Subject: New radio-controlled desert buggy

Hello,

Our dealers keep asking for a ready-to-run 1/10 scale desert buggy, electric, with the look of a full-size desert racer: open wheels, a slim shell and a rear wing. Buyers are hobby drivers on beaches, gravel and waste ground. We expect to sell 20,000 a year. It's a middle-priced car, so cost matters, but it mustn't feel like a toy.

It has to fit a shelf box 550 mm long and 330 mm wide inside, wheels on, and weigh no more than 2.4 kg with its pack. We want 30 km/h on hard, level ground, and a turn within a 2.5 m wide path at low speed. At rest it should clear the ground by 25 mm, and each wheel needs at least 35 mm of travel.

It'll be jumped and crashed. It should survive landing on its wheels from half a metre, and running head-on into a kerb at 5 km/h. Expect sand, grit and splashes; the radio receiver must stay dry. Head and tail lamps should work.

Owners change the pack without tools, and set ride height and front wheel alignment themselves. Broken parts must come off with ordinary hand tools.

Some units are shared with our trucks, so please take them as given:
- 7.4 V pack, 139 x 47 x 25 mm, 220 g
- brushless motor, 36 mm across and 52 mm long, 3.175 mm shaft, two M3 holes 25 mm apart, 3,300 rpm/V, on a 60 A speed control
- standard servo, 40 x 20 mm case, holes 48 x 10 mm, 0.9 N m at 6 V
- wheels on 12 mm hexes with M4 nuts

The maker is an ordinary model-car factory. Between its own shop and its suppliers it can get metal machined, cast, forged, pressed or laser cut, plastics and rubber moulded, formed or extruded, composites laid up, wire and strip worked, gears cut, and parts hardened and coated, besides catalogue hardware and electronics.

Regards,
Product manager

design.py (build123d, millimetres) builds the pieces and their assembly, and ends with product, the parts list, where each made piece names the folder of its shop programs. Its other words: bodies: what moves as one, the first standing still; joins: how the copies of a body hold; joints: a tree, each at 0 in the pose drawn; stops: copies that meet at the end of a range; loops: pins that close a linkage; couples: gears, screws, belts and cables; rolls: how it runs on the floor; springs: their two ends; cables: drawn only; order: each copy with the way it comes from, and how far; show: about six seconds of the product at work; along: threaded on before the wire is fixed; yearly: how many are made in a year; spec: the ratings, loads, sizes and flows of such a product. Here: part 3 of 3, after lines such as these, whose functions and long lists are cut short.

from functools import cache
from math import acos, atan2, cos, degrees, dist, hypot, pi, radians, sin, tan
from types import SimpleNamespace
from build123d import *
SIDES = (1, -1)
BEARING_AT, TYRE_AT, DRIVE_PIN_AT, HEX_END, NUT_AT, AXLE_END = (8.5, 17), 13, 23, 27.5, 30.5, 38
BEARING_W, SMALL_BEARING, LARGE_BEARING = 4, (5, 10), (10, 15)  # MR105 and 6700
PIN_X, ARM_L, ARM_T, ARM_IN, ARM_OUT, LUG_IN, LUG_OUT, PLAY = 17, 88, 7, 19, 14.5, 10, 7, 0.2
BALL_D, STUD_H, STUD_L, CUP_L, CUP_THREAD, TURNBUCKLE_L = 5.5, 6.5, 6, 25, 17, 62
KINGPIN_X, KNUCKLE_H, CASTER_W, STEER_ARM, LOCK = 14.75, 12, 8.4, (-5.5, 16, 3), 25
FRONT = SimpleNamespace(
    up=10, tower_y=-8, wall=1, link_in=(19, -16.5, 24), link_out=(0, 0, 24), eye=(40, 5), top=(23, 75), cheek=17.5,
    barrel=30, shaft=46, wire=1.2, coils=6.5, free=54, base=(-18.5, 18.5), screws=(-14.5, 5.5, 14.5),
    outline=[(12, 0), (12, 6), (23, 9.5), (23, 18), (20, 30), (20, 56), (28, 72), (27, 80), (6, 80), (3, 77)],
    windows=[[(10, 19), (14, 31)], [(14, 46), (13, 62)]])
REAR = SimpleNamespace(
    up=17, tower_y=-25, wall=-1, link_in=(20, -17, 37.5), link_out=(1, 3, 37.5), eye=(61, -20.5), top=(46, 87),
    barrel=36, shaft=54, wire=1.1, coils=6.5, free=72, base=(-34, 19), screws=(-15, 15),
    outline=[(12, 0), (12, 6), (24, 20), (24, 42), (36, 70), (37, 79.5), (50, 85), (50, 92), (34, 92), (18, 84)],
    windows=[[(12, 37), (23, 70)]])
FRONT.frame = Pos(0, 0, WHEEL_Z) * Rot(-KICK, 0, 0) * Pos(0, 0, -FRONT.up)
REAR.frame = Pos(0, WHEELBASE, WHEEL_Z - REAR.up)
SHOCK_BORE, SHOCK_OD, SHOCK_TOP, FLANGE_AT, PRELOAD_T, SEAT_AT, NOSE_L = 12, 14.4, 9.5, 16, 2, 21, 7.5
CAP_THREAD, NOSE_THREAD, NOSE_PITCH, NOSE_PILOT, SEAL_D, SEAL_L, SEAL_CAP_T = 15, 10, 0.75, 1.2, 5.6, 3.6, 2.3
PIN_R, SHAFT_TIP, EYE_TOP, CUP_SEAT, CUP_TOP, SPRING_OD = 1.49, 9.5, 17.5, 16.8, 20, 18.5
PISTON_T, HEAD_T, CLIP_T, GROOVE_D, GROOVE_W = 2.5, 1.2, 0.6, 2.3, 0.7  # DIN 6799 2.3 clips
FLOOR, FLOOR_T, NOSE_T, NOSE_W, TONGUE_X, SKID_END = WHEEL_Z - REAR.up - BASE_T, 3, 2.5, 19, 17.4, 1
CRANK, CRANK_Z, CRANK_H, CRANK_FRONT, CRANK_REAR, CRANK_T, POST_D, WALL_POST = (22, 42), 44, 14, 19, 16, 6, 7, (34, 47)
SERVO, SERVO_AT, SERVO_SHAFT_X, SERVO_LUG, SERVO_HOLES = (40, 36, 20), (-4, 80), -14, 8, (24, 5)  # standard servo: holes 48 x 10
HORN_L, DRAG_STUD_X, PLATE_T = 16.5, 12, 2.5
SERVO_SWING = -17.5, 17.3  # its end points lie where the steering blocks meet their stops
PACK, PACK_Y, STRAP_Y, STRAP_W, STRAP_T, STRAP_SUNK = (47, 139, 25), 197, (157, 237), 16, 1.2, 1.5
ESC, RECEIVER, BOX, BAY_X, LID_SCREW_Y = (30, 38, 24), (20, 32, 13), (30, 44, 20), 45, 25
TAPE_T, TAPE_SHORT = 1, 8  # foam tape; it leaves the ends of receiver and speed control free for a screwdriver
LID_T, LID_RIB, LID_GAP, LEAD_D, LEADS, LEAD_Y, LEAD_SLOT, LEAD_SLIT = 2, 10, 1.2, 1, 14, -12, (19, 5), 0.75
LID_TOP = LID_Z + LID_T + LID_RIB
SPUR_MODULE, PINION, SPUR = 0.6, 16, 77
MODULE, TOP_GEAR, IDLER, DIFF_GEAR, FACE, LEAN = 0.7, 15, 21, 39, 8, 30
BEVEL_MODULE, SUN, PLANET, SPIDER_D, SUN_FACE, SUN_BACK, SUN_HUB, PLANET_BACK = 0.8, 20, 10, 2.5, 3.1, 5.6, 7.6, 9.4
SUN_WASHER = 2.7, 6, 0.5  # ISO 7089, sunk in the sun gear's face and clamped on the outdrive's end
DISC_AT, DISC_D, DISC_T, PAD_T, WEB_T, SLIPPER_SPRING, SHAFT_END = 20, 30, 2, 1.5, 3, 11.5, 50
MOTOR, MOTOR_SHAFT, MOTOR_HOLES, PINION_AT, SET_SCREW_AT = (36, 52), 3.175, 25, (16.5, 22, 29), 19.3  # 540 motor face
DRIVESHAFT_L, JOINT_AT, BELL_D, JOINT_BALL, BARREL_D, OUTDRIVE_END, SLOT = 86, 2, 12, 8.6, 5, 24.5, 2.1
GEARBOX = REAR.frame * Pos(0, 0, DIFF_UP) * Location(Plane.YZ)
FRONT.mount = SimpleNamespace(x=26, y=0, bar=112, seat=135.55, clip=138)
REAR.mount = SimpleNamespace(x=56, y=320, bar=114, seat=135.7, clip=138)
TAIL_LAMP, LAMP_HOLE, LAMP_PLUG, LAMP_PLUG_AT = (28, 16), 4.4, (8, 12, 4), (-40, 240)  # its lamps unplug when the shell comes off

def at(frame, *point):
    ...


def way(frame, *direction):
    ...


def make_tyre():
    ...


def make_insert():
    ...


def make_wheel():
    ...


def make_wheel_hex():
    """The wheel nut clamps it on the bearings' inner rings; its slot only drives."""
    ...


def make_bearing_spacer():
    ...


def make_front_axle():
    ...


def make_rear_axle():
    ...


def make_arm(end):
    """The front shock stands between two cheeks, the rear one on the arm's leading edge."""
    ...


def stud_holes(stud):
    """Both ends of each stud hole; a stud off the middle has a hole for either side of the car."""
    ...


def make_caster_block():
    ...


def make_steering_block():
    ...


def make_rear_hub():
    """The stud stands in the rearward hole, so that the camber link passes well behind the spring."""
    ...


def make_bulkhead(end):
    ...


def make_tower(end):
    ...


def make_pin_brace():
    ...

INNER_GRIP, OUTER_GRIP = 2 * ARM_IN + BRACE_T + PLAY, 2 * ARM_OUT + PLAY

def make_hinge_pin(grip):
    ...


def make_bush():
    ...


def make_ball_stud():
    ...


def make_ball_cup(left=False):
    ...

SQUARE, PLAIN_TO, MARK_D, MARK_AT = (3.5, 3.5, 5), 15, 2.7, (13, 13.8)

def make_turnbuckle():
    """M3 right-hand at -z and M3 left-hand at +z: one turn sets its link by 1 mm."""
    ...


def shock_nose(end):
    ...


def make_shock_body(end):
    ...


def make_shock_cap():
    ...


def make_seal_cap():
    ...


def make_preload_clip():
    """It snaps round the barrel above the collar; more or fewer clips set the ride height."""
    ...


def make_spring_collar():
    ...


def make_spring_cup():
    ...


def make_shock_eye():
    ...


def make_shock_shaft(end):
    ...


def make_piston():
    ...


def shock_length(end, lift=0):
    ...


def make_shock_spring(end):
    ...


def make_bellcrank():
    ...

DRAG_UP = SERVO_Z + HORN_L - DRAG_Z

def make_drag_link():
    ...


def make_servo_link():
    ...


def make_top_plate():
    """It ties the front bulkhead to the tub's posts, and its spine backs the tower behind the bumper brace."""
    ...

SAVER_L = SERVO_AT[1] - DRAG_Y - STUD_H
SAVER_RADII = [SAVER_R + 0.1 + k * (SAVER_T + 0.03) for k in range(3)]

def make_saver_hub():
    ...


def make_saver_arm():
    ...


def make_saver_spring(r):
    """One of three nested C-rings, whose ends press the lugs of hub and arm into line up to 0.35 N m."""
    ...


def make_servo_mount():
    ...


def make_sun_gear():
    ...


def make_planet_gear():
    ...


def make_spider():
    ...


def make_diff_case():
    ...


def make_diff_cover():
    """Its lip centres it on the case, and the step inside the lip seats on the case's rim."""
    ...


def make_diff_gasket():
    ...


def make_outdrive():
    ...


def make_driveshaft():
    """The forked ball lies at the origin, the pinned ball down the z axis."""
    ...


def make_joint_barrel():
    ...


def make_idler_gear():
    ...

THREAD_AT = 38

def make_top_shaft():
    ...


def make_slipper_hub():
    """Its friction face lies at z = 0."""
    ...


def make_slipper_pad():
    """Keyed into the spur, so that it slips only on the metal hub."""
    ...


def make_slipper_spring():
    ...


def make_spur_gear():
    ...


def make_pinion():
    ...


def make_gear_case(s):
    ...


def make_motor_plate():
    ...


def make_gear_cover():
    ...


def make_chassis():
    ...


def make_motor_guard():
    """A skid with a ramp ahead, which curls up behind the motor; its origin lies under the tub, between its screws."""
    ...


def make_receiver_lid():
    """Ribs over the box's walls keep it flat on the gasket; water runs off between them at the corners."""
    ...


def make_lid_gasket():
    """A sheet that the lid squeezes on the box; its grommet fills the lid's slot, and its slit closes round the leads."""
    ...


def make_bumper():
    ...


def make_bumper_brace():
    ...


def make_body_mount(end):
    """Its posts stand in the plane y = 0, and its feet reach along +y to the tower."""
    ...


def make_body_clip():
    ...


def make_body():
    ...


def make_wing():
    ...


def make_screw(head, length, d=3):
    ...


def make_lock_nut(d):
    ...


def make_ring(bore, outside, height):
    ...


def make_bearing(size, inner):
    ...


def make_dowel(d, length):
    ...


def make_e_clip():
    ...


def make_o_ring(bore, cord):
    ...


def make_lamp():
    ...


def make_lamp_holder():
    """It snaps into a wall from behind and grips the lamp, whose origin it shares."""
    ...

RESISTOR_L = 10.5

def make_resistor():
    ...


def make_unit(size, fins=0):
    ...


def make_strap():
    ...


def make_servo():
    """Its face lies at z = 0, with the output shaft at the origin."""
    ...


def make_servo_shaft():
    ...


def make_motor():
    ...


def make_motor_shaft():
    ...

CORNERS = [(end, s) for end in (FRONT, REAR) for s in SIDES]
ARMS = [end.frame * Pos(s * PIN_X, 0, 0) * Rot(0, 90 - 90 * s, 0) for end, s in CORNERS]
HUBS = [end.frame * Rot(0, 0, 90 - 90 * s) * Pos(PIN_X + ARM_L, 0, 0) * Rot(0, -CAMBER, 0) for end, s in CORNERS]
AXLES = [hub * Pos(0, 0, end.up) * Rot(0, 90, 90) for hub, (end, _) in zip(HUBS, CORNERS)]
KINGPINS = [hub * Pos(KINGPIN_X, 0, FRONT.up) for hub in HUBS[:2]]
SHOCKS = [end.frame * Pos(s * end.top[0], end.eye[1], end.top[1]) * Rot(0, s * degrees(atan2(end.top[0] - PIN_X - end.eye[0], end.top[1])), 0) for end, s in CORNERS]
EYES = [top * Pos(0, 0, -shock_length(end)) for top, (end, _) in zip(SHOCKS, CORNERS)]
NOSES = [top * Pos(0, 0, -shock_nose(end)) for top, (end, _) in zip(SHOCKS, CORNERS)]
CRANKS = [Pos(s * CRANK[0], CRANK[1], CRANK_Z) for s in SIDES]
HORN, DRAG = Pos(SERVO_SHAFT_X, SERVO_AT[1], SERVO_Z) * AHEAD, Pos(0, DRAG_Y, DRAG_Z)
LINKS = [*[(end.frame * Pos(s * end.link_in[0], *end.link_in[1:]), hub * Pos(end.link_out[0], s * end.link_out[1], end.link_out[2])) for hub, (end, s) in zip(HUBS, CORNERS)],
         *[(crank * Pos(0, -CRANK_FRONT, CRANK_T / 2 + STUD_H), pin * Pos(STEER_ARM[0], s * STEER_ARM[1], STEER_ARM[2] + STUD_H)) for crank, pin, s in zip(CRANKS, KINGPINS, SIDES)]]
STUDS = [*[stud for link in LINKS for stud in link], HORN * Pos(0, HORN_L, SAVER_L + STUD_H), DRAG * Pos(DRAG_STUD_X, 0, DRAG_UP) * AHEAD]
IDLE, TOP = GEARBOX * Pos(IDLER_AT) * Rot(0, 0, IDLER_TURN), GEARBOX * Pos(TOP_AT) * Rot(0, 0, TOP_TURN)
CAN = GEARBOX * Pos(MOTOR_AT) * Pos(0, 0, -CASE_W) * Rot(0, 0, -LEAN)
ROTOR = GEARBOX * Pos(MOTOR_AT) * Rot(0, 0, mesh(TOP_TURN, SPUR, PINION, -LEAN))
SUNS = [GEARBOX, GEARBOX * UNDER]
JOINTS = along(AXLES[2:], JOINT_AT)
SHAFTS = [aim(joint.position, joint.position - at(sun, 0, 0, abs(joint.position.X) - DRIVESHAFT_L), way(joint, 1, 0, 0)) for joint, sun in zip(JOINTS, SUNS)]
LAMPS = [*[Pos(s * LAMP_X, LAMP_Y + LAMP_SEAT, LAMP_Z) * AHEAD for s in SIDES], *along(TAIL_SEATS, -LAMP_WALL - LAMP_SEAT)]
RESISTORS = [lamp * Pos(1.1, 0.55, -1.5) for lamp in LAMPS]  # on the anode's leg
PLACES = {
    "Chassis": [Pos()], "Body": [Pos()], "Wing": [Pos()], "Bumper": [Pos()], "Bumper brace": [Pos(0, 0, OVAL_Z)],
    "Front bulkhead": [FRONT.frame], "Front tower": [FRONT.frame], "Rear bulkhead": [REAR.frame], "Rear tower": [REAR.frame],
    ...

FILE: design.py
# Screws: head, length, diameter, and whether they form their own thread in plastic
SCREWS = {
    "Nose screw": ("countersunk", 10, 3, True), "Tail screw": ("countersunk", 14, 3, True), "Mount screw": ("countersunk", 10, 3, True),
    "Shock screw": ("button", 14, 3, True), "Pivot screw": ("button", 12, 3, True), "Front eye screw": ("button", 25, 3, True), "Rear eye screw": ("button", 14, 3, True),
    "Tower screw": ("button", 12, 3, True), "Pad screw": ("button", 12, 3, True), "Bumper screw": ("cap", 10, 3, True), "Plate screw": ("button", 10, 3, True),
    "Lid screw": ("button", 20, 3, True), "Servo screw": ("button", 10, 3, True), "Diff screw": ("countersunk", 10, 2, True), "Horn screw": ("button", 16, 3, False),
    "Sun screw": ("button", 5, 2.5, False), "Case screw": ("cap", 30, 3, False), "Motor screw": ("button", 8, 3, False), "Cover screw": ("button", 6, 3, False),
    "Wing screw": ("button", 8, 3, False), "Set screw": ("set", 3, 3, False), "Guard screw": ("countersunk", 16, 3, True), "Tie screw": ("button", 25, 3, True)}


def copies(name, piece=None):
    piece = make_screw(*SCREWS[name][:3]) if piece is None else piece
    return [place * piece for place in PLACES[name]]


if __name__ == "__main__":
    assembly = Compound(children=[
        *copies("Chassis", make_chassis()),  # Chassis
        *copies("Body", make_body()),  # Body
        *copies("Wing", make_wing()),  # Wing

        *copies("Bumper", make_bumper()),  # Bumper
        *copies("Bumper brace", make_bumper_brace()),  # Bumper brace
        *copies("Front bulkhead", make_bulkhead(FRONT)),  # Front bulkhead
        *copies("Front tower", make_tower(FRONT)),  # Front tower
        *copies("Rear bulkhead", make_bulkhead(REAR)),  # Rear bulkhead
        *copies("Rear tower", make_tower(REAR)),  # Rear tower
        *copies("Front body mount", make_body_mount(FRONT)),  # Front body mount
        *copies("Rear body mount", make_body_mount(REAR)),  # Rear body mount
        *copies("Body clip", make_body_clip()),  # Body clip
        *copies("Front arm", make_arm(FRONT)),  # Front arm
        *copies("Rear arm", make_arm(REAR)),  # Rear arm
        *copies("Caster block", make_caster_block()),  # Caster block
        *copies("Rear hub", make_rear_hub()),  # Rear hub
        *copies("Steering block", make_steering_block()),  # Steering block
        *copies("Inner hinge pin", make_hinge_pin(INNER_GRIP)),  # Inner hinge pin

        *copies("Outer hinge pin", make_hinge_pin(OUTER_GRIP)),  # Outer hinge pin
        *copies("Pin brace", make_pin_brace()),  # Pin brace
        *copies("E clip", make_e_clip()),  # E clip
        *copies("Pivot bush", make_bush()),  # Pivot bush
        *copies("Ball stud", make_ball_stud()),  # Ball stud
        *copies("Ball cup", make_ball_cup()),  # Ball cup
        *copies("Left ball cup", make_ball_cup(True)),  # Left ball cup
        *copies("Turnbuckle", make_turnbuckle()),  # Turnbuckle
        *copies("Front axle", make_front_axle()),  # Front axle
        *copies("Rear axle", make_rear_axle()),  # Rear axle
        *copies("Bearing spacer", make_bearing_spacer()),  # Bearing spacer

        *copies("Wheel hex", make_wheel_hex()),  # Wheel hex
        *copies("Drive pin", make_dowel(2, 10)),  # Drive pin
        *copies("Wheel", make_wheel()),  # Wheel
        *copies("Tyre", make_tyre()),  # Tyre
        *copies("Tyre insert", make_insert()),  # Tyre insert
        *copies("Lock nut", make_lock_nut(4)),  # Lock nut
        *copies("Bearing inner ring", make_bearing(SMALL_BEARING, True)),  # Bearing inner ring
        *copies("Bearing outer ring", make_bearing(SMALL_BEARING, False)),  # Bearing outer ring
        *copies("Diff bearing inner ring", make_bearing(LARGE_BEARING, True)),  # Diff bearing inner ring
        *copies("Diff bearing outer ring", make_bearing(LARGE_BEARING, False)),  # Diff bearing outer ring
        *copies("Front shock body", make_shock_body(FRONT)),  # Front shock body
        *copies("Rear shock body", make_shock_body(REAR)),  # Rear shock body
        *copies("Shock cap", make_shock_cap()),  # Shock cap
        *copies("Preload clip", make_preload_clip()),  # Preload clip
        *copies("Spring collar", make_spring_collar()),  # Spring collar
        *copies("Cap seal", make_o_ring(13.5, 1.5)),  # Cap seal
        *copies("Seal cap", make_seal_cap()),  # Seal cap
        *copies("Shaft seal", make_o_ring(3, 1.5)),  # Shaft seal
        *copies("Front shock shaft", make_shock_shaft(FRONT)),  # Front shock shaft
        *copies("Rear shock shaft", make_shock_shaft(REAR)),  # Rear shock shaft
        *copies("Piston", make_piston()),  # Piston
        *copies("Shock eye", make_shock_eye()),  # Shock eye
        *copies("Spring cup", make_spring_cup()),  # Spring cup
        *copies("Front spring", make_shock_spring(FRONT)),  # Front spring
        *copies("Rear spring", make_shock_spring(REAR)),  # Rear spring
        *copies("Bellcrank", make_bellcrank()),  # Bellcrank
        *copies("Drag link", make_drag_link()),  # Drag link
        *copies("Servo link", make_servo_link()),  # Servo link
        *copies("Top plate", make_top_plate()),  # Top plate
        *copies("Servo", make_servo()),  # Servo
        *copies("Servo shaft", make_servo_shaft()),  # Servo shaft
        *copies("Saver hub", make_saver_hub()),  # Saver hub
        *copies("Saver arm", make_saver_arm()),  # Saver arm
        *copies("Saver spring", make_saver_spring(SAVER_RADII[0])),  # Saver spring
        *copies("Middle saver spring", make_saver_spring(SAVER_RADII[1])),  # Middle saver spring
        *copies("Outer saver spring", make_saver_spring(SAVER_RADII[2])),  # Outer saver spring
        *copies("Servo mount", make_servo_mount()),  # Servo mount
        *copies("Left gear case", make_gear_case(1)),  # Left gear case
        *copies("Right gear case", make_gear_case(-1)),  # Right gear case
        *copies("Diff case", make_diff_case()),  # Diff case
        *copies("Diff cover", make_diff_cover()),  # Diff cover
        *copies("Diff gasket", make_diff_gasket()),  # Diff gasket
        *copies("Spider", make_spider()),  # Spider
        *copies("Sun gear", make_sun_gear()),  # Sun gear
        *copies("Sun washer", make_ring(*SUN_WASHER)),  # Sun washer
        *copies("Outdrive", make_outdrive()),  # Outdrive
        *copies("Outdrive seal", make_o_ring(5, 1.5)),  # Outdrive seal
        *copies("Planet gear", make_planet_gear()),  # Planet gear
        *copies("Idler gear", make_idler_gear()),  # Idler gear
        *copies("Idler pin", make_dowel(5, 18)),  # Idler pin
        *copies("Top shaft", make_top_shaft()),  # Top shaft
        *copies("Spur gear", make_spur_gear()),  # Spur gear
        *copies("Slipper hub", make_slipper_hub()),  # Slipper hub
        *copies("Slipper pad", make_slipper_pad()),  # Slipper pad
        *copies("Slipper spring", make_slipper_spring()),  # Slipper spring
        *copies("Slipper washer", make_ring(4.3, 12, 1)),  # Slipper washer
        *copies("Motor", make_motor()),  # Motor
        *copies("Motor shaft", make_motor_shaft()),  # Motor shaft
        *copies("Pinion", make_pinion()),  # Pinion
        *copies("Motor plate", make_motor_plate()),  # Motor plate
        *copies("Gear cover", make_gear_cover()),  # Gear cover
        *copies("Driveshaft", make_driveshaft()),  # Driveshaft
        *copies("Joint barrel", make_joint_barrel()),  # Joint barrel
        *copies("Joint pin", make_dowel(2, 12)),  # Joint pin
        *copies("Shaft pin", make_dowel(2, 10)),  # Shaft pin
        *copies("Battery", make_unit(PACK)),  # Battery
        *copies("Battery strap", make_strap()),  # Battery strap
        *copies("Speed control", make_unit(ESC, 6)),  # Speed control
        *copies("Receiver", make_unit(RECEIVER)),  # Receiver
        *copies("Receiver lid", make_receiver_lid()),  # Receiver lid
        *copies("Lid gasket", make_lid_gasket()),  # Lid gasket
        *copies("Motor guard", make_motor_guard()),  # Motor guard
        *copies("Head lamp", make_lamp()),  # Head lamp
        *copies("Tail lamp", make_lamp()),  # Tail lamp
        *copies("Lamp holder", make_lamp_holder()),  # Lamp holder
        *copies("Head resistor", make_resistor()),  # Head resistor
        *copies("Tail resistor", make_resistor()),  # Tail resistor
        *copies("Lamp plug", make_unit(LAMP_PLUG)),  # Lamp plug
        *copies("Control tape", make_unit((ESC[0], ESC[1] - TAPE_SHORT, TAPE_T))),  # Control tape
        *copies("Receiver tape", make_unit((RECEIVER[0], RECEIVER[1] - TAPE_SHORT, TAPE_T))),  # Receiver tape
        *copies("Plug tape", make_unit((*LAMP_PLUG[:2], TAPE_T))),  # Plug tape
        *copies("Horn washer", make_ring(3.2, 9, 0.8)),  # Horn washer
        *copies("Pedestal nut", make_lock_nut(3)),  # Pedestal nut
        *copies("Nose screw"),  # Nose screw
        *copies("Tail screw"),  # Tail screw
        *copies("Tie screw"),  # Tie screw
        *copies("Guard screw"),  # Guard screw
        *copies("Mount screw"),  # Mount screw
        *copies("Shock screw"),  # Shock screw
        *copies("Pivot screw"),  # Pivot screw
        *copies("Front eye screw"),  # Front eye screw
        *copies("Rear eye screw"),  # Rear eye screw
        *copies("Tower screw"),  # Tower screw
        *copies("Pad screw"),  # Pad screw
        *copies("Bumper screw"),  # Bumper screw
        *copies("Plate screw"),  # Plate screw
        *copies("Lid screw"),  # Lid screw
        *copies("Servo screw"),  # Servo screw
        *copies("Diff screw"),  # Diff screw
        *copies("Horn screw"),  # Horn screw
        *copies("Sun screw"),  # Sun screw
        *copies("Case screw"),  # Case screw
        *copies("Motor screw"),  # Motor screw
        *copies("Cover screw"),  # Cover screw
        *copies("Wing screw"),  # Wing screw
        *copies("Set screw"),  # Set screw
    ])


# The product
def n(name, *numbers):
    """Names of a piece's copies; all of them if no numbers are given."""
    return [f"{name}-{k}" for k in numbers or range(1, len(PLACES[name]) + 1)]


def sided(name, k):
    """The front or rear piece at corner k."""
    return f"{'Front' if k < 3 else 'Rear'} {name}-{2 - k % 2}"


def place_of(copy):
    name, _, k = copy.rpartition("-")
    return PLACES[name][int(k) - 1]


def put(names, toward=(0, 0, 1), travel=20, frame=None):
    """Steps that bring each copy in along an axis of its own, or of the frame."""
    return [{"put": [name], "from": way(frame or place_of(name), *toward), "travel": travel} for name in ([names] if isinstance(names, str) else names)]


def group(name, first, *steps):
    return [{"group": name, "steps": [{"put": [first]}, *[step for part in steps for step in part]]}]


def bearing(k, toward, name="Bearing"):
    return [{**put(f"{name} inner ring-{k}", toward)[0], "put": [f"{name} inner ring-{k}", f"{name} outer ring-{k}"]}]


def joint(name, kind, on, moves, frame, axis=(0, 0, 1), **more):
    return {"name": name, "type": kind, "on": on, "moves": moves, "at": frame.position, "axis": way(frame, *axis), **more}


def loop(a, b, frame, axis=(0, 0, 1), **more):
    return {"between": [a, b], "at": frame.position, "axis": way(frame, *axis), **more}


def stroke(end):
    """The shock shaft's travel out and in from its ride height."""
    length = shock_length(end)
    return length - SHOCK_TOP - end.barrel - (SHAFT_TIP + end.shaft - HEAD_T - PISTON_T - CLIP_T - 0.025), length - shock_nose(end) - SEAL_CAP_T - CUP_TOP


def arm_angle(end, travel):
    x, z, a = end.top[0] - PIN_X, end.top[1], end.eye[0]
    return round(degrees(atan2(z, x) - acos((a * a + x * x + z * z - (shock_length(end) - travel) ** 2) / (2 * a * hypot(x, z)))), 2)


def thread(d, pitch, a, b, male=True, **hand):
    return {"male": male, "d": d, "pitch": pitch, "from": a, "to": b, **hand}


def made(material, finish, *names, **more):
    return {name: {"folder": name.lower().replace(" ", "_"), "material": material, "finish": finish, **more} for name in names}


def bought(what, finish, *names, **more):
    return {name: {"bought": what, "finish": finish, **more} for name in names}


def screw(head, length, d, forming):
    if not forming:
        return {"bought": f"{dict(button='ISO7380', cap='ISO4762', set='ISO4026')[head]} M{d}x{length}", "finish": "blackened steel"}
    return {"bought": f"thread-forming {head} head screw M{d}x{length}", "finish": "blackened steel", "material": "steel",
            "threads": [thread(d, -0.5 if d == 3 else -0.4, (0, 0, -2 * (head == "countersunk")), (0, 0, -length))]}


def lead(d, colour, *ends):
    return {"d": d, "finish": f"{colour} rubber", "through": [["frame", point, direction] for point, direction in ends]}


BLACK, NICKEL, DARK = "#2a2a2c plastic", "nickel", "blackened steel"
UP, DOWN, OUT, BACK, FORE = (0, 0, 1), (0, 0, -1), (1, 0, 0), (0, 1, 0), (0, -1, 0)
SAVER_SPRINGS = "Saver spring", "Middle saver spring", "Outer saver spring"
pieces = {
    **made("PA6-GF30", BLACK, "Chassis", "Front bulkhead", "Rear bulkhead", "Front tower", "Rear tower", "Front arm", "Rear arm", "Caster block", "Steering block", "Rear hub",
           "Wheel hex", "Drag link", "Top plate", "Saver hub", "Saver arm", "Servo mount", "Left gear case", "Right gear case", "Diff cover", "Receiver lid"),
    **made("PA6", BLACK, "Wing", "Bumper", "Bumper brace", "Front body mount", "Rear body mount", "Ball cup", "Left ball cup", "Servo link", "Wheel", "Shock cap", "Seal cap",
           "Preload clip", "Spring collar", "Spring cup", "Shock eye", "Gear cover", "Motor guard"),
    **made("PA6", "#e8e0c8 plastic", "Diff case"), **made("acetal (POM)", "white plastic", "Piston", "Idler gear"), **made("acetal (POM)", BLACK, "Spur gear", "Bellcrank"),
    **made("PC", "#1c3cc0 paint", "Body"), **made("rubber NR", "#303032 rubber", "Tyre"), **made("foam", "grey foam", "Tyre insert"),
    **made("silicone", "#c86040 rubber", "Diff gasket", "Lid gasket"), **made("silicone", "#303032 rubber", "Lamp holder"), **made("bakelite", "#b08850 plastic", "Slipper pad"), **made("aluminium 6061-T6", "aluminium", "Bearing spacer"),
    **made("aluminium 6061-T6", "#1478d8 anodised aluminium", "Front shock body", "Rear shock body"), **made("aluminium 5052-H32", "#1478d8 anodised aluminium", "Motor plate"),
    **made("aluminium 7075-T6", "#505050 anodised aluminium", "Top shaft", "Pinion"), **made("aluminium A380", "aluminium", "Slipper hub"),
    **made("bolt steel 23MnB4", NICKEL, "Inner hinge pin", "Outer hinge pin", "Ball stud", "Turnbuckle", "Front shock shaft", "Rear shock shaft"),
    **made("bolt steel 23MnB4", DARK, "Front axle"), **made("brass C260", "brass", "Pivot bush"), **made("steel DC01", NICKEL, "Pin brace"),
    **made("alloy steel 42CrMo4", DARK, "Rear axle", "Outdrive", "Driveshaft", "Joint barrel", "Sun gear", "Planet gear", "Spider"),
    **made("spring steel", DARK, "Front spring", "Rear spring", "Slipper spring"), **made("stainless spring steel 301", "stainless steel", "Body clip"),
    **made("spring steel", DARK, *SAVER_SPRINGS, flexible=True),
    **{name: screw(*sizes) for name, sizes in SCREWS.items()},
    **bought("ISO10511 M4", DARK, "Lock nut"), **bought("ISO10511 M3", DARK, "Pedestal nut"), **bought("DIN6799 2.3", DARK, "E clip"),
    **bought("large washer 3.2x9x0.8, ISO 7093", NICKEL, "Horn washer", material="steel"), **bought("large washer 4.3x12x1, ISO 7093", NICKEL, "Slipper washer", material="steel"),
    **bought("hardened dowel pin 2x10, ISO 8734", "steel", "Drive pin", "Shaft pin", material="steel"), **bought("hardened dowel pin 2x12, ISO 8734", "steel", "Joint pin", material="steel"),
    **bought("ISO2338 5x18", "steel", "Idler pin"), **bought("ISO7089 M2.5", "steel", "Sun washer"),
    **bought("ORING 13.5x1.5", "black rubber", "Cap seal"), **bought("ORING 3x1.5", "red rubber", "Shaft seal"), **bought("ORING 5x1.5", "red rubber", "Outdrive seal"),
    **bought("sealed ball bearing MR105 5x10x4", "steel", "Bearing inner ring", "Bearing outer ring", material="steel"),
    **bought("sealed ball bearing 6700 10x15x4", "steel", "Diff bearing inner ring", "Diff bearing outer ring", material="steel"),
    **bought("LED 3", "clear", "Head lamp"), **bought("LED 3", "red plastic", "Tail lamp"),
    **bought("sleeved axial resistor 150 ohm 0.25 W", "black plastic", "Head resistor", material="copper", grams=0.2),  # 19 mA from 6 V through a white lamp
    **bought("sleeved axial resistor 220 ohm 0.25 W", "black plastic", "Tail resistor", material="copper", grams=0.2),  # 18 mA through a red one
    **bought("4-pole wire-to-wire plug and socket, 1.25 mm pitch, 1 A", "white plastic", "Lamp plug", material="PA6", grams=0.5),
    **bought("brushless motor 3652, 3300 rpm/V, 7.4 V 250 W", "black paint", "Motor", material="aluminium", grams=200,
             threads=[thread(3, 0.5, (0, s * MOTOR_HOLES / 2, 0), (0, s * MOTOR_HOLES / 2, 6), False) for s in SIDES]),
    **bought("brushless motor 3652, 3300 rpm/V, 7.4 V 250 W", "steel", "Motor shaft", material="steel"),
    **bought("standard metal-gear servo 6 V 0.9 N m", "black plastic", "Servo", material="PA6", grams=52),
    **bought("standard metal-gear servo 6 V 0.9 N m", "brass", "Servo shaft", material="brass", threads=[thread(3, 0.5, (0, 0, 5), (0, 0, -3), False)]),
    **bought("brushless speed control 7.4 V 60 A with switch, low-voltage cut-off, thermal protection and 6 V regulator", "#1478d8 anodised aluminium", "Speed control", material="aluminium", grams=75),
    **bought("2.4 GHz gyro receiver 6 V", "black plastic", "Receiver", material="ABS", grams=10),
    **bought("hard-case 2S LiPo battery pack 7.4 V 3000 mAh with plug", "dark grey plastic", "Battery", material="ABS", grams=220),
    **bought("double-sided foam tape 1 mm", "grey foam", "Control tape", "Receiver tape", "Plug tape", material="foam"),
    **bought("hook-and-loop strap 16 mm", "black fabric", "Battery strap", material="fabric", flexible=True)}

bodies = {"frame": n("Chassis")}
joints, loops, stops, couples, springs, joins, modules = [], [], [], [], [], [], []

# Drive
bodies |= {
    "rotor": ["Motor shaft-1", "Pinion-1", "Set screw-1"], "idler": ["Idler gear-1", *n("Bearing outer ring", 9, 10)],
    "top shaft": ["Top shaft-1", "Spur gear-1", *n("Slipper hub"), *n("Slipper pad"), "Slipper spring-1", "Slipper washer-1", "Lock nut-5", *n("Bearing inner ring", 11, 12)],
    "differential": ["Diff case-1", "Diff cover-1", "Diff gasket-1", "Spider-1", *n("Diff screw"), *n("Outdrive seal"), *n("Diff bearing inner ring")],
    **{f"sun {k}": [f"Sun gear-{k}", f"Outdrive-{k}", f"Sun washer-{k}", f"Sun screw-{k}"] for k in (1, 2)}, **{f"planet {k}": n("Planet gear", k) for k in range(1, 5)}}
joints += [joint(name, "hinge", "frame", body, frame) for name, body, frame in (("motor", "rotor", ROTOR), ("top shaft", "top shaft", TOP), ("idler", "idler", IDLE), ("differential", "differential", GEARBOX))]
joints += [joint(f"sun {k}", "hinge", "differential", f"sun {k}", SUNS[k - 1] * Pos(0, 0, SUN_HUB)) for k in (1, 2)]
joints += [joint(f"planet {k}", "hinge", "differential", f"planet {k}", place_of(f"Planet gear-{k}") * Pos(0, 0, PLANET_BACK - 2)) for k in range(1, 5)]
couples += [{"follows": a, "drive": b, "ratio": ratio, "between": between} for a, b, ratio, between in (
    ("top shaft", "motor", -PINION / SPUR, ["Spur gear-1", "Pinion-1"]), ("idler", "top shaft", -TOP_GEAR / IDLER, ["Idler gear-1", "Top shaft-1"]),
    ("differential", "idler", -IDLER / DIFF_GEAR, ["Diff case-1", "Idler gear-1"]),
    *[(f"planet {k}", "sun 1", -SUN / PLANET, [f"Planet gear-{k}", "Sun gear-1"]) for k in range(1, 5)], ("sun 2", "planet 1", -PLANET / SUN, ["Sun gear-2", "Planet gear-1"]))]

# Steering
LEVEL, RINGS = {"arm 1": 0, "arm 2": 0}, [f"{name}-1" for name in SAVER_SPRINGS]
bodies |= {"horn": ["Servo shaft-1", "Saver hub-1", "Saver arm-1", *RINGS, "Horn washer-1", "Horn screw-1", "Ball stud-13"], "servo link": n("Servo link"),
           "drag link": ["Drag link-1", "Ball stud-14"], **{f"crank {k}": [f"Bellcrank-{k}", f"Ball stud-{7 + 2 * k}", f"Pivot bush-{12 + k}", f"Pivot screw-{4 + k}"] for k in (1, 2)}}
joints += [joint("steer", "hinge", "frame", "horn", HORN, range=SERVO_SWING, after=LEVEL, holds_by=["Servo-1", "Servo shaft-1"]), joint("servo link", "ball", "horn", "servo link", STUDS[12]),
           *[joint(f"crank {k}", "hinge", "frame", f"crank {k}", CRANKS[k - 1]) for k in (1, 2)], joint("drag link", "hinge", "crank 1", "drag link", DRAG * Pos(CRANK[0], 0, 0))]
loops += [loop("drag link", "crank 2", DRAG * Pos(-CRANK[0], 0, 0)), loop("servo link", "drag link", STUDS[13], type="ball")]
stops += [{"joint": "steer", "at": angle, "between": [f"Steering block-{k}", f"Caster block-{k}"]} for k, angle in enumerate(SERVO_SWING, 1)]

for i in range(1, 7):
    cups = [f"Ball cup-{i}", f"Left ball cup-{i}"]
    bodies[f"link {i}"] = [f"Turnbuckle-{i}", *cups]
    modules += group(f"link {i}", f"Turnbuckle-{i}", put(cups, (-1, 0, 0)))

for k, (end, s) in enumerate(CORNERS, 1):
    j, front, rings = 2 - k % 2, end is FRONT, (2 * k - 1, 2 * k)
    arm, hub, shock, shaft, wheel = (f"{name} {k}" for name in ("arm", "hub", "shock", "shaft", "wheel"))
    carrier, holder = (f"knuckle {k}", f"Steering block-{j}") if front else (hub, f"Rear hub-{j}")
    bodies |= {
        arm: [sided("arm", k), sided("eye screw", k), f"Pivot bush-{4 + k}", f"Outer hinge pin-{k}", f"E clip-{4 + k}"],
        hub: [f"{'Caster block' if front else 'Rear hub'}-{j}", f"Ball stud-{2 * k}"],
        shock: [sided("shock body", k), f"Shock cap-{k}", f"Cap seal-{k}", f"Seal cap-{k}", f"Preload clip-{k}", f"Spring collar-{k}", *n("Shaft seal", *rings), sided("spring", k)],
        shaft: [sided("shock shaft", k), f"Piston-{k}", f"E clip-{8 + k}", f"Shock eye-{k}", f"Spring cup-{k}"],
        wheel: [sided("axle", k), *[f"{name}-{k}" for name in ("Wheel", "Tyre", "Tyre insert", "Bearing spacer", "Wheel hex", "Drive pin", "Lock nut")], *n("Bearing inner ring", *rings)]}
    droop, bump = (arm_angle(end, travel) for travel in stroke(end))
    joints += [joint(arm, "hinge", "frame", arm, ARMS[k - 1], (0, -s, 0), range=[droop, bump], holds_by="load", lifted=True), joint(hub, "hinge", arm, hub, HUBS[k - 1], BACK),
               joint(f"link {k}", "ball", "frame", f"link {k}", LINKS[k - 1][0]), joint(shock, "hinge", "frame", shock, SHOCKS[k - 1], BACK), joint(shaft, "slide", shock, shaft, NOSES[k - 1])]
    loops += [loop(f"link {k}", hub, LINKS[k - 1][1], type="ball"), loop(shaft, arm, EYES[k - 1], BACK)]
    stops += [{"joint": arm, "at": droop, "between": [f"E clip-{8 + k}", sided("shock body", k)]}, {"joint": arm, "at": bump, "between": [f"Spring cup-{k}", f"Seal cap-{k}"]}]
    springs += [{"copy": sided("spring", k), "from": [shaft, at(EYES[k - 1], 0, 0, CUP_SEAT)], "to": [shock, at(SHOCKS[k - 1], 0, 0, -SEAT_AT)]}]
    joins += [[f"Tyre-{k}", f"Wheel-{k}", "glue"], [f"Preload clip-{k}", sided("shock body", k), "snap"], *[[ring, holder, "press"] for ring in n("Bearing outer ring", *rings)]]
    if front:
        bodies[carrier] = [holder, f"Ball stud-{8 + 2 * k}", *n("Pivot bush", 7 + 2 * k, 8 + 2 * k), *n("Pivot screw", *rings)]
        joints += [joint(carrier, "hinge", hub, carrier, KINGPINS[k - 1]), joint(f"link {4 + k}", "ball", f"crank {k}", f"link {4 + k}", LINKS[3 + k][0])]
        loops += [loop(f"link {4 + k}", carrier, LINKS[3 + k][1], type="ball")]
    bodies[carrier] += n("Bearing outer ring", *rings)
    joints += [joint(wheel, "hinge", carrier, wheel, AXLES[k - 1] * Pos(0, 0, TYRE_AT))]
    if not front:
        bodies |= {f"barrel {j}": n("Joint barrel", j), f"driveshaft {j}": [f"Driveshaft-{j}", f"Shaft pin-{j}"]}
        bodies[wheel] += n("Joint pin", j)
        joints += [joint(f"barrel {j}", "hinge", wheel, f"barrel {j}", JOINTS[j - 1], OUT), joint(f"driveshaft {j}", "hinge", f"barrel {j}", f"driveshaft {j}", SHAFTS[j - 1], BACK)]
        loops += [loop(f"sun {j}", f"driveshaft {j}", SHAFTS[j - 1] * Pos(u, 0, -DRIVESHAFT_L), OUT, type="slot", along=OUT) for u in (-4.5, 4.5)]  # the pin runs in both slots
        joins += [[f"Joint pin-{j}", sided("axle", k), "press"], [f"Shaft pin-{j}", f"Driveshaft-{j}", "press"]]
        modules += group(f"driveshaft {j}", f"Driveshaft-{j}", put(f"Shaft pin-{j}"), put(f"Joint barrel-{j}"), put(sided("axle", k)), put(f"Joint pin-{j}"))
    modules += group(f"piston {k}", sided("shock shaft", k), put(f"Piston-{k}", DOWN, 60), put(f"E clip-{8 + k}", (-1, 0, 0)))
    modules += group(shock, sided("shock body", k), put(n("Shaft seal", *rings[::-1]), DOWN), put(f"Seal cap-{k}", DOWN), put(f"@piston {k}", UP, 70, SHOCKS[k - 1]),
                     put([f"Cap seal-{k}", f"Shock cap-{k}"]), put(f"Preload clip-{k}", OUT),
                     put([f"Spring collar-{k}", sided("spring", k), f"Spring cup-{k}", f"Shock eye-{k}"], DOWN, 70), put(n("Pivot bush", k, 4 + k)))
    modules += group(carrier, holder, bearing(rings[0], DOWN), put(f"Bearing spacer-{k}"), bearing(rings[1], UP), put(sided("axle", k) if front else f"@driveshaft {j}", DOWN, 45, AXLES[k - 1]),
                     put([f"Drive pin-{k}", f"Wheel hex-{k}", f"Ball stud-{2 * k + 8 * front}"]))
    modules += group(wheel, f"Wheel-{k}", put([f"Tyre insert-{k}", f"Tyre-{k}"], UP, 50))
    if front:
        modules += group(hub, f"Caster block-{j}", put(f"Ball stud-{2 * k}"), put(f"@{carrier}", OUT, 30, HUBS[k - 1]), put(n("Pivot bush", 7 + 2 * k, 8 + 2 * k) + n("Pivot screw", *rings)))


def suspension(end):
    """Steps that hang both corners of one end on its bulkhead and tower; the front shocks go on first, the rear ones last."""
    front = end is FRONT
    ks = (1, 2) if front else (3, 4)
    steps = [step for k in ks * front for step in put(f"@shock {k}", BACK, 60, end.frame) + put(f"Shock screw-{k}")]
    steps += put([sided("arm", k) for k in ks], DOWN, 15, end.frame) + put(f"Pin brace-{ks[1] // 2}") + put(n("Inner hinge pin", *ks), UP, 45) + put(n("E clip", *ks), (-1, 0, 0), 8)
    for k in ks:
        past_shock = [way(ARMS[k - 1], 30, 0, 0), way(end.frame, 0, -4, 0), way(ARMS[k - 1], 65, 0, 0)]
        steps += [{"put": [f"@hub {k}"], "path": past_shock}] + put(f"Outer hinge pin-{k}", UP, 35) + put(f"E clip-{4 + k}", (-1, 0, 0), 8) + put(f"Ball stud-{2 * k - 1}", UP, 8)
        steps += [{"put": [f"@link {k}"], "path": [way(end.frame, 0, 0, 7), way(end.frame, 0, -45, 0) if front else way(ARMS[k - 1], 100, 0, 0)]}]
        if not front:
            steps += put(f"@shock {k}", OUT, 90, ARMS[k - 1]) + put(f"Shock screw-{k}", UP, 14)
        steps += put(sided("eye screw", k), UP, 28)
    return steps


order = [
    *modules,
    *group("spider", "Spider-1", put(n("Planet gear"), UP, 8)),
    *group("diff cover", "Diff cover-1", bearing(1, UP, "Diff bearing"), put("Outdrive seal-1", DOWN), put("Outdrive-1"), put(["Sun gear-1", "Sun washer-1"], DOWN), put("Sun screw-1")),
    *group("differential", "Diff case-1", bearing(2, UP, "Diff bearing"), put("Outdrive seal-2", DOWN), put("Outdrive-2"), put(["Sun gear-2", "Sun washer-2"], DOWN), put("Sun screw-2"),
           put(["@spider", "Diff gasket-1", "@diff cover", *n("Diff screw")], frame=GEARBOX)),
    *group("idler", "Idler gear-1", bearing(9, UP), bearing(10, UP)),
    *group("gearbox", "Right gear case-1", bearing(12, DOWN), put(["Idler pin-1", "@idler", "@differential", "Top shaft-1"], UP, 60, GEARBOX), bearing(11, UP), put("Left gear case-1", UP, 30),
           put("Motor plate-1", DOWN, 35), put(n("Case screw"), UP, 35), [{**put("Motor-1", UP, 35)[0], "put": ["Motor-1", "Motor shaft-1"]}], put(n("Motor screw")),
           put(["Pinion-1"], DOWN), put("Set screw-1", UP, 4),
           put(["Slipper hub-1", "Slipper pad-1", "Spur gear-1", "Slipper pad-2", "Slipper hub-2", "Slipper spring-1", "Slipper washer-1", "Lock nut-5", "Gear cover-1"], DOWN, 35, GEARBOX),
           put(n("Cover screw"))),
    *group("front end", "Front bulkhead-1", put("Front tower-1"), put(n("Tower screw", 1, 2)), put("Front body mount-1", FORE), put(n("Pad screw", 1, 2)), suspension(FRONT),
           put("Bumper brace-1", FORE), put(n("Pad screw", 5, 6))),
    *[step for k in (1, 2) for step in group(f"crank {k}", f"Bellcrank-{k}", put(f"Ball stud-{7 + 2 * k}"))],
    {"group": "servo", "steps": [{"put": ["Servo-1", "Servo shaft-1"]}, *put(n("Servo mount"), BACK), *put(n("Servo screw")),
                                 *put(["Saver hub-1", *RINGS, "Saver arm-1", "Horn washer-1", "Horn screw-1", "Ball stud-13"])]},
    *group("drag link", "Drag link-1", put("Ball stud-14")),
    *group("rear tower", "Rear body mount-1", put("Rear tower-1", FORE), put(n("Pad screw", 3, 4)),
           put("Rear bulkhead-1", DOWN), put(n("Tower screw", 3, 4))),
    *group("bumper", "Bumper-1", put(n("Lamp holder", 1, 2) + n("Head lamp") + n("Head resistor"), DOWN)),
    *group("shell", "Body-1", put(["Wing-1", *n("Wing screw"), *n("Pedestal nut")]), put(n("Lamp holder", 3, 4) + n("Tail lamp") + n("Tail resistor"), DOWN)),
    {"put": ["Chassis-1"]},
    *put(["@crank 1", "@crank 2", "@front end"], UP, 40, Pos()), *put(n("Nose screw", 3, 4, 5, 6)),
    {"put": ["Top plate-1"], "path": [(0, 7, 0), way(FRONT.frame, 0, 0, 14), (0, 45, 0), (0, 0, 80)]}, *put(n("Plate screw")),
    *put(["@drag link", *n("Pivot bush", 13, 14), *n("Pivot screw", 5, 6)], UP, 30, Pos()), {"put": ["@servo"], "path": [(0, 2, 0), (0, 0, 35)]}, *put(n("Mount screw")),
    {"put": ["Servo link-1"], "path": [(0, -7, 0), (0, 0, 30)]}, *put(["@link 5", "@link 6"], UP, 70, FRONT.frame),
    *put("@bumper", FORE, 40, Pos()), *put(n("Nose screw", 1, 2) + n("Bumper screw")),
    *put("@rear tower", UP, 50, Pos()), {"put": ["@gearbox"], "path": [(0, 0, 1), (0, 60, 0)]}, *put("Motor guard-1", DOWN), *put(n("Tail screw") + n("Guard screw")),
    *put(n("Tie screw"), UP, 28), *suspension(REAR),
    *put(["Receiver tape-1", "Receiver-1", "Lid gasket-1", "Receiver lid-1", *n("Lid screw"), "Plug tape-1", "Lamp plug-1", "Control tape-1", "Speed control-1", "Battery-1"], UP, 30), *[{"put": [strap], "in_place": "threaded"} for strap in n("Battery strap")],
    *[step for k in range(1, 5) for step in put([f"@wheel {k}", f"Lock nut-{k}"], UP, 50, AXLES[k - 1])],
    *put("@shell", UP, 120, Pos()), *put(n("Body clip"), FORE, 14)]

joins += [
    *[[f"Body clip-{k}", sided("body mount", k)[:-1] + "1", "snap"] for k in range(1, 5)], *[[f"Ball cup-{k}", f"Ball stud-{2 * k - 1}", "snap"] for k in range(1, 7)],
    ["Servo link-1", "Ball stud-13", "snap"],
    *[[holder, "Bumper-1", "snap"] for holder in n("Lamp holder", 1, 2)], *[[holder, "Body-1", "snap"] for holder in n("Lamp holder", 3, 4)],
    *[[lamp, holder, "press"] for lamp, holder in zip(n("Head lamp") + n("Tail lamp"), n("Lamp holder"))],
    *[[f"{name} resistor-{k}", f"{name} lamp-{k}", "solder"] for name in ("Head", "Tail") for k in (1, 2)],
    *[join for unit, tape in (("Receiver-1", "Receiver tape-1"), ("Speed control-1", "Control tape-1"), ("Lamp plug-1", "Plug tape-1"))
      for join in ([unit, tape, "glue"], [tape, "Chassis-1", "glue"])]]  # the tape's own adhesive

ESC_REAR, CORES = PACK_Y + ESC[1] / 2, ("black", "red", "white")
to_receiver = lambda k: [((-BAY_X + (k - (LEADS - 1) / 2) * LEAD_D, PACK_Y + LEAD_Y, z), DOWN) for z in (LID_TOP + 2, FLOOR + TAPE_T + RECEIVER[2])]
on_plug = lambda k, s: (at(place_of("Lamp plug-1"), 1.25 * (1.5 - k), s * LAMP_PLUG[1] / 2, LAMP_PLUG[2] / 2), FORE)
POLES = [pole for lamp, resistor in zip(LAMPS, RESISTORS) for pole in ((at(resistor, 0, 0, -RESISTOR_L), "red"), (at(lamp, -1, 0, -4), "black"))]
cables = [
    *[lead(3, colour, ((10 + 5 * k, PACK_Y + 62, FLOOR + PACK[2]), UP), ((30 + 2 * k, ESC_REAR + 32, 68 - 4 * k), (1, -1, 0)), ((34 + 4 * k, ESC_REAR, FLOOR + 12), FORE)) for k, colour in enumerate(("red", "black"))],
    *[lead(3, colour, ((46 + 4 * k, ESC_REAR, FLOOR + 12), BACK), ((35 + 3.5 * k, 297, 98), BACK), (at(CAN, 0, 0, MOTOR[1] - 3 - 4 * k) + (0, 0, MOTOR[0] / 2), DOWN)) for k, colour in enumerate(("blue", "yellow", "orange"))],
    *[lead(LEAD_D, colour, ((BAY_X + k, PACK_Y - ESC[1] / 2, FLOOR + 18), FORE), ((20, PACK_Y - 24 - k, 64), (-1, 0, 0)), *to_receiver(13 - k)) for k, colour in enumerate(CORES)],
    *[lead(LEAD_D, colour, ((k - 23, SERVO_AT[1] + SERVO[1], FLOOR + 14), BACK), ((k - 36, 140, 58), BACK), *to_receiver(8 + k)) for k, colour in enumerate(CORES)],
    *[lead(LEAD_D, colour, (p, BACK), ((1.5 - k, 13, 97), BACK), ((-30 - k, 130, 72), BACK), *to_receiver(7 - k)) for k, (p, colour) in enumerate(POLES[:4])],
    *[lead(LEAD_D, colour, (p, FORE), ((1.5 - k, 297, 126), FORE), ((-32 - k, 255, 66), DOWN), on_plug(k, 1)) for k, (p, colour) in enumerate(POLES[4:])],
    *[lead(LEAD_D, colour, on_plug(k, -1), ((-36 - k, 228, 66), UP), ((-38 - k, 205, 78), FORE), *to_receiver(3 - k)) for k, (_, colour) in enumerate(POLES[4:])]]

for names, threads in (
        (["Front axle", "Rear axle"], [thread(4, 0.7, (0, 0, AXLE_END), (0, 0, HEX_END + 1))]),
        (["Top shaft"], [thread(4, 0.7, (0, 0, -SHAFT_END), (0, 0, -THREAD_AT - 1))]),
        (["Ball stud"], [thread(3, 0.5, (0, 0, -STUD_H - STUD_L), (0, 0, -STUD_H - 0.5))]),
        (["Turnbuckle"], [thread(3, 0.5, (0, 0, s * TURNBUCKLE_L / 2), (0, 0, s * PLAIN_TO), left=s > 0) for s in SIDES]),
        *[([name], [thread(3, 0.5, (CUP_L, 0, 0), (CUP_L - CUP_THREAD, 0, 0), False, left=left)]) for name, left in (("Ball cup", False), ("Left ball cup", True))],
        (["Shock eye"], [thread(3, 0.5, (0, 0, EYE_TOP), (0, 0, SHAFT_TIP - 0.5), False)]),
        (["Shock cap"], [thread(CAP_THREAD, 1, (0, 0, 1.9 - FLANGE_AT), (0, 0, 0.4 - SHOCK_TOP), False)]),
        (["Seal cap"], [thread(NOSE_THREAD, NOSE_PITCH, (0, 0, 7.6), (0, 0, SEAL_CAP_T + NOSE_PILOT), False)]),
        *[([f"{name} shock shaft"], [thread(3, 0.5, (0, 0, HEAD_T - end.shaft), (0, 0, HEAD_T - end.shaft + 9))]) for name, end in (("Front", FRONT), ("Rear", REAR))],
        *[([f"{name} shock body"], [thread(CAP_THREAD, 1, (0, 0, -SHOCK_TOP), (0, 0, 2 - FLANGE_AT)), thread(NOSE_THREAD, NOSE_PITCH, (0, 0, NOSE_PILOT - shock_nose(end)), (0, 0, 4 - shock_nose(end)))])
          for name, end in (("Front", FRONT), ("Rear", REAR))],
        *[([f"{name} tower"], [thread(3, 0.5, (s * x, y, z - STUD_H), (s * x, y, z - STUD_H - STUD_L), False) for s in SIDES]) for name, (x, y, z) in (("Front", FRONT.link_in), ("Rear", REAR.link_in))],
        *[([name], [thread(3, 0.5, *ends, False) for ends in stud_holes(stud)]) for name, stud in (("Caster block", FRONT.link_out), ("Rear hub", REAR.link_out))],
        *[([name], [thread(3, 0.5, (x, y, z), (x, y, z - STUD_L), False)]) for name, (x, y, z) in (
            ("Steering block", STEER_ARM), ("Bellcrank", (0, -CRANK_FRONT, CRANK_T / 2)), ("Saver arm", (0, HORN_L, SAVER_L)))],
        (["Drag link"], [thread(3, 0.5, (DRAG_STUD_X, STUD_H, DRAG_UP), (DRAG_STUD_X, STUD_H + STUD_L, DRAG_UP), False)])):
    for name in names:
        pieces[name]["threads"] = threads

product = {
    "name": "1/10 scale rear-drive desert buggy", "yearly": 20000, "pieces": pieces, "bodies": bodies, "joins": joins, "joints": joints, "stops": stops, "loops": loops,
    "couples": couples, "springs": springs, "cables": cables, "order": order,
    "rolls": {"along": FORE, "wheels": [[f"wheel {k}", f"Tyre-{k}"] for k in range(1, 5)], "driven_by": "wheel 3"},
    "show": [{"light": True, "seconds": 0.3}, *[{"move": {"steer": angle, **LEVEL}, "seconds": 0.6} for angle in (*SERVO_SWING, 0)],
             *[{"move": {"steer": 0, **{f"arm {k}": lift * (k % 2) for k in range(1, 5)}}, "seconds": 0.7} for lift in (16, 0)],
             {"move": {"motor": -360 * SPUR / PINION * DIFF_GEAR / TOP_GEAR, "sun 1": 0, "arm 3": 0, "arm 4": 0}, "seconds": 2.5, "steady": True}],
    "spec": {"size": [282, 481, None], "grams": 1855, "volts": 7.4}}
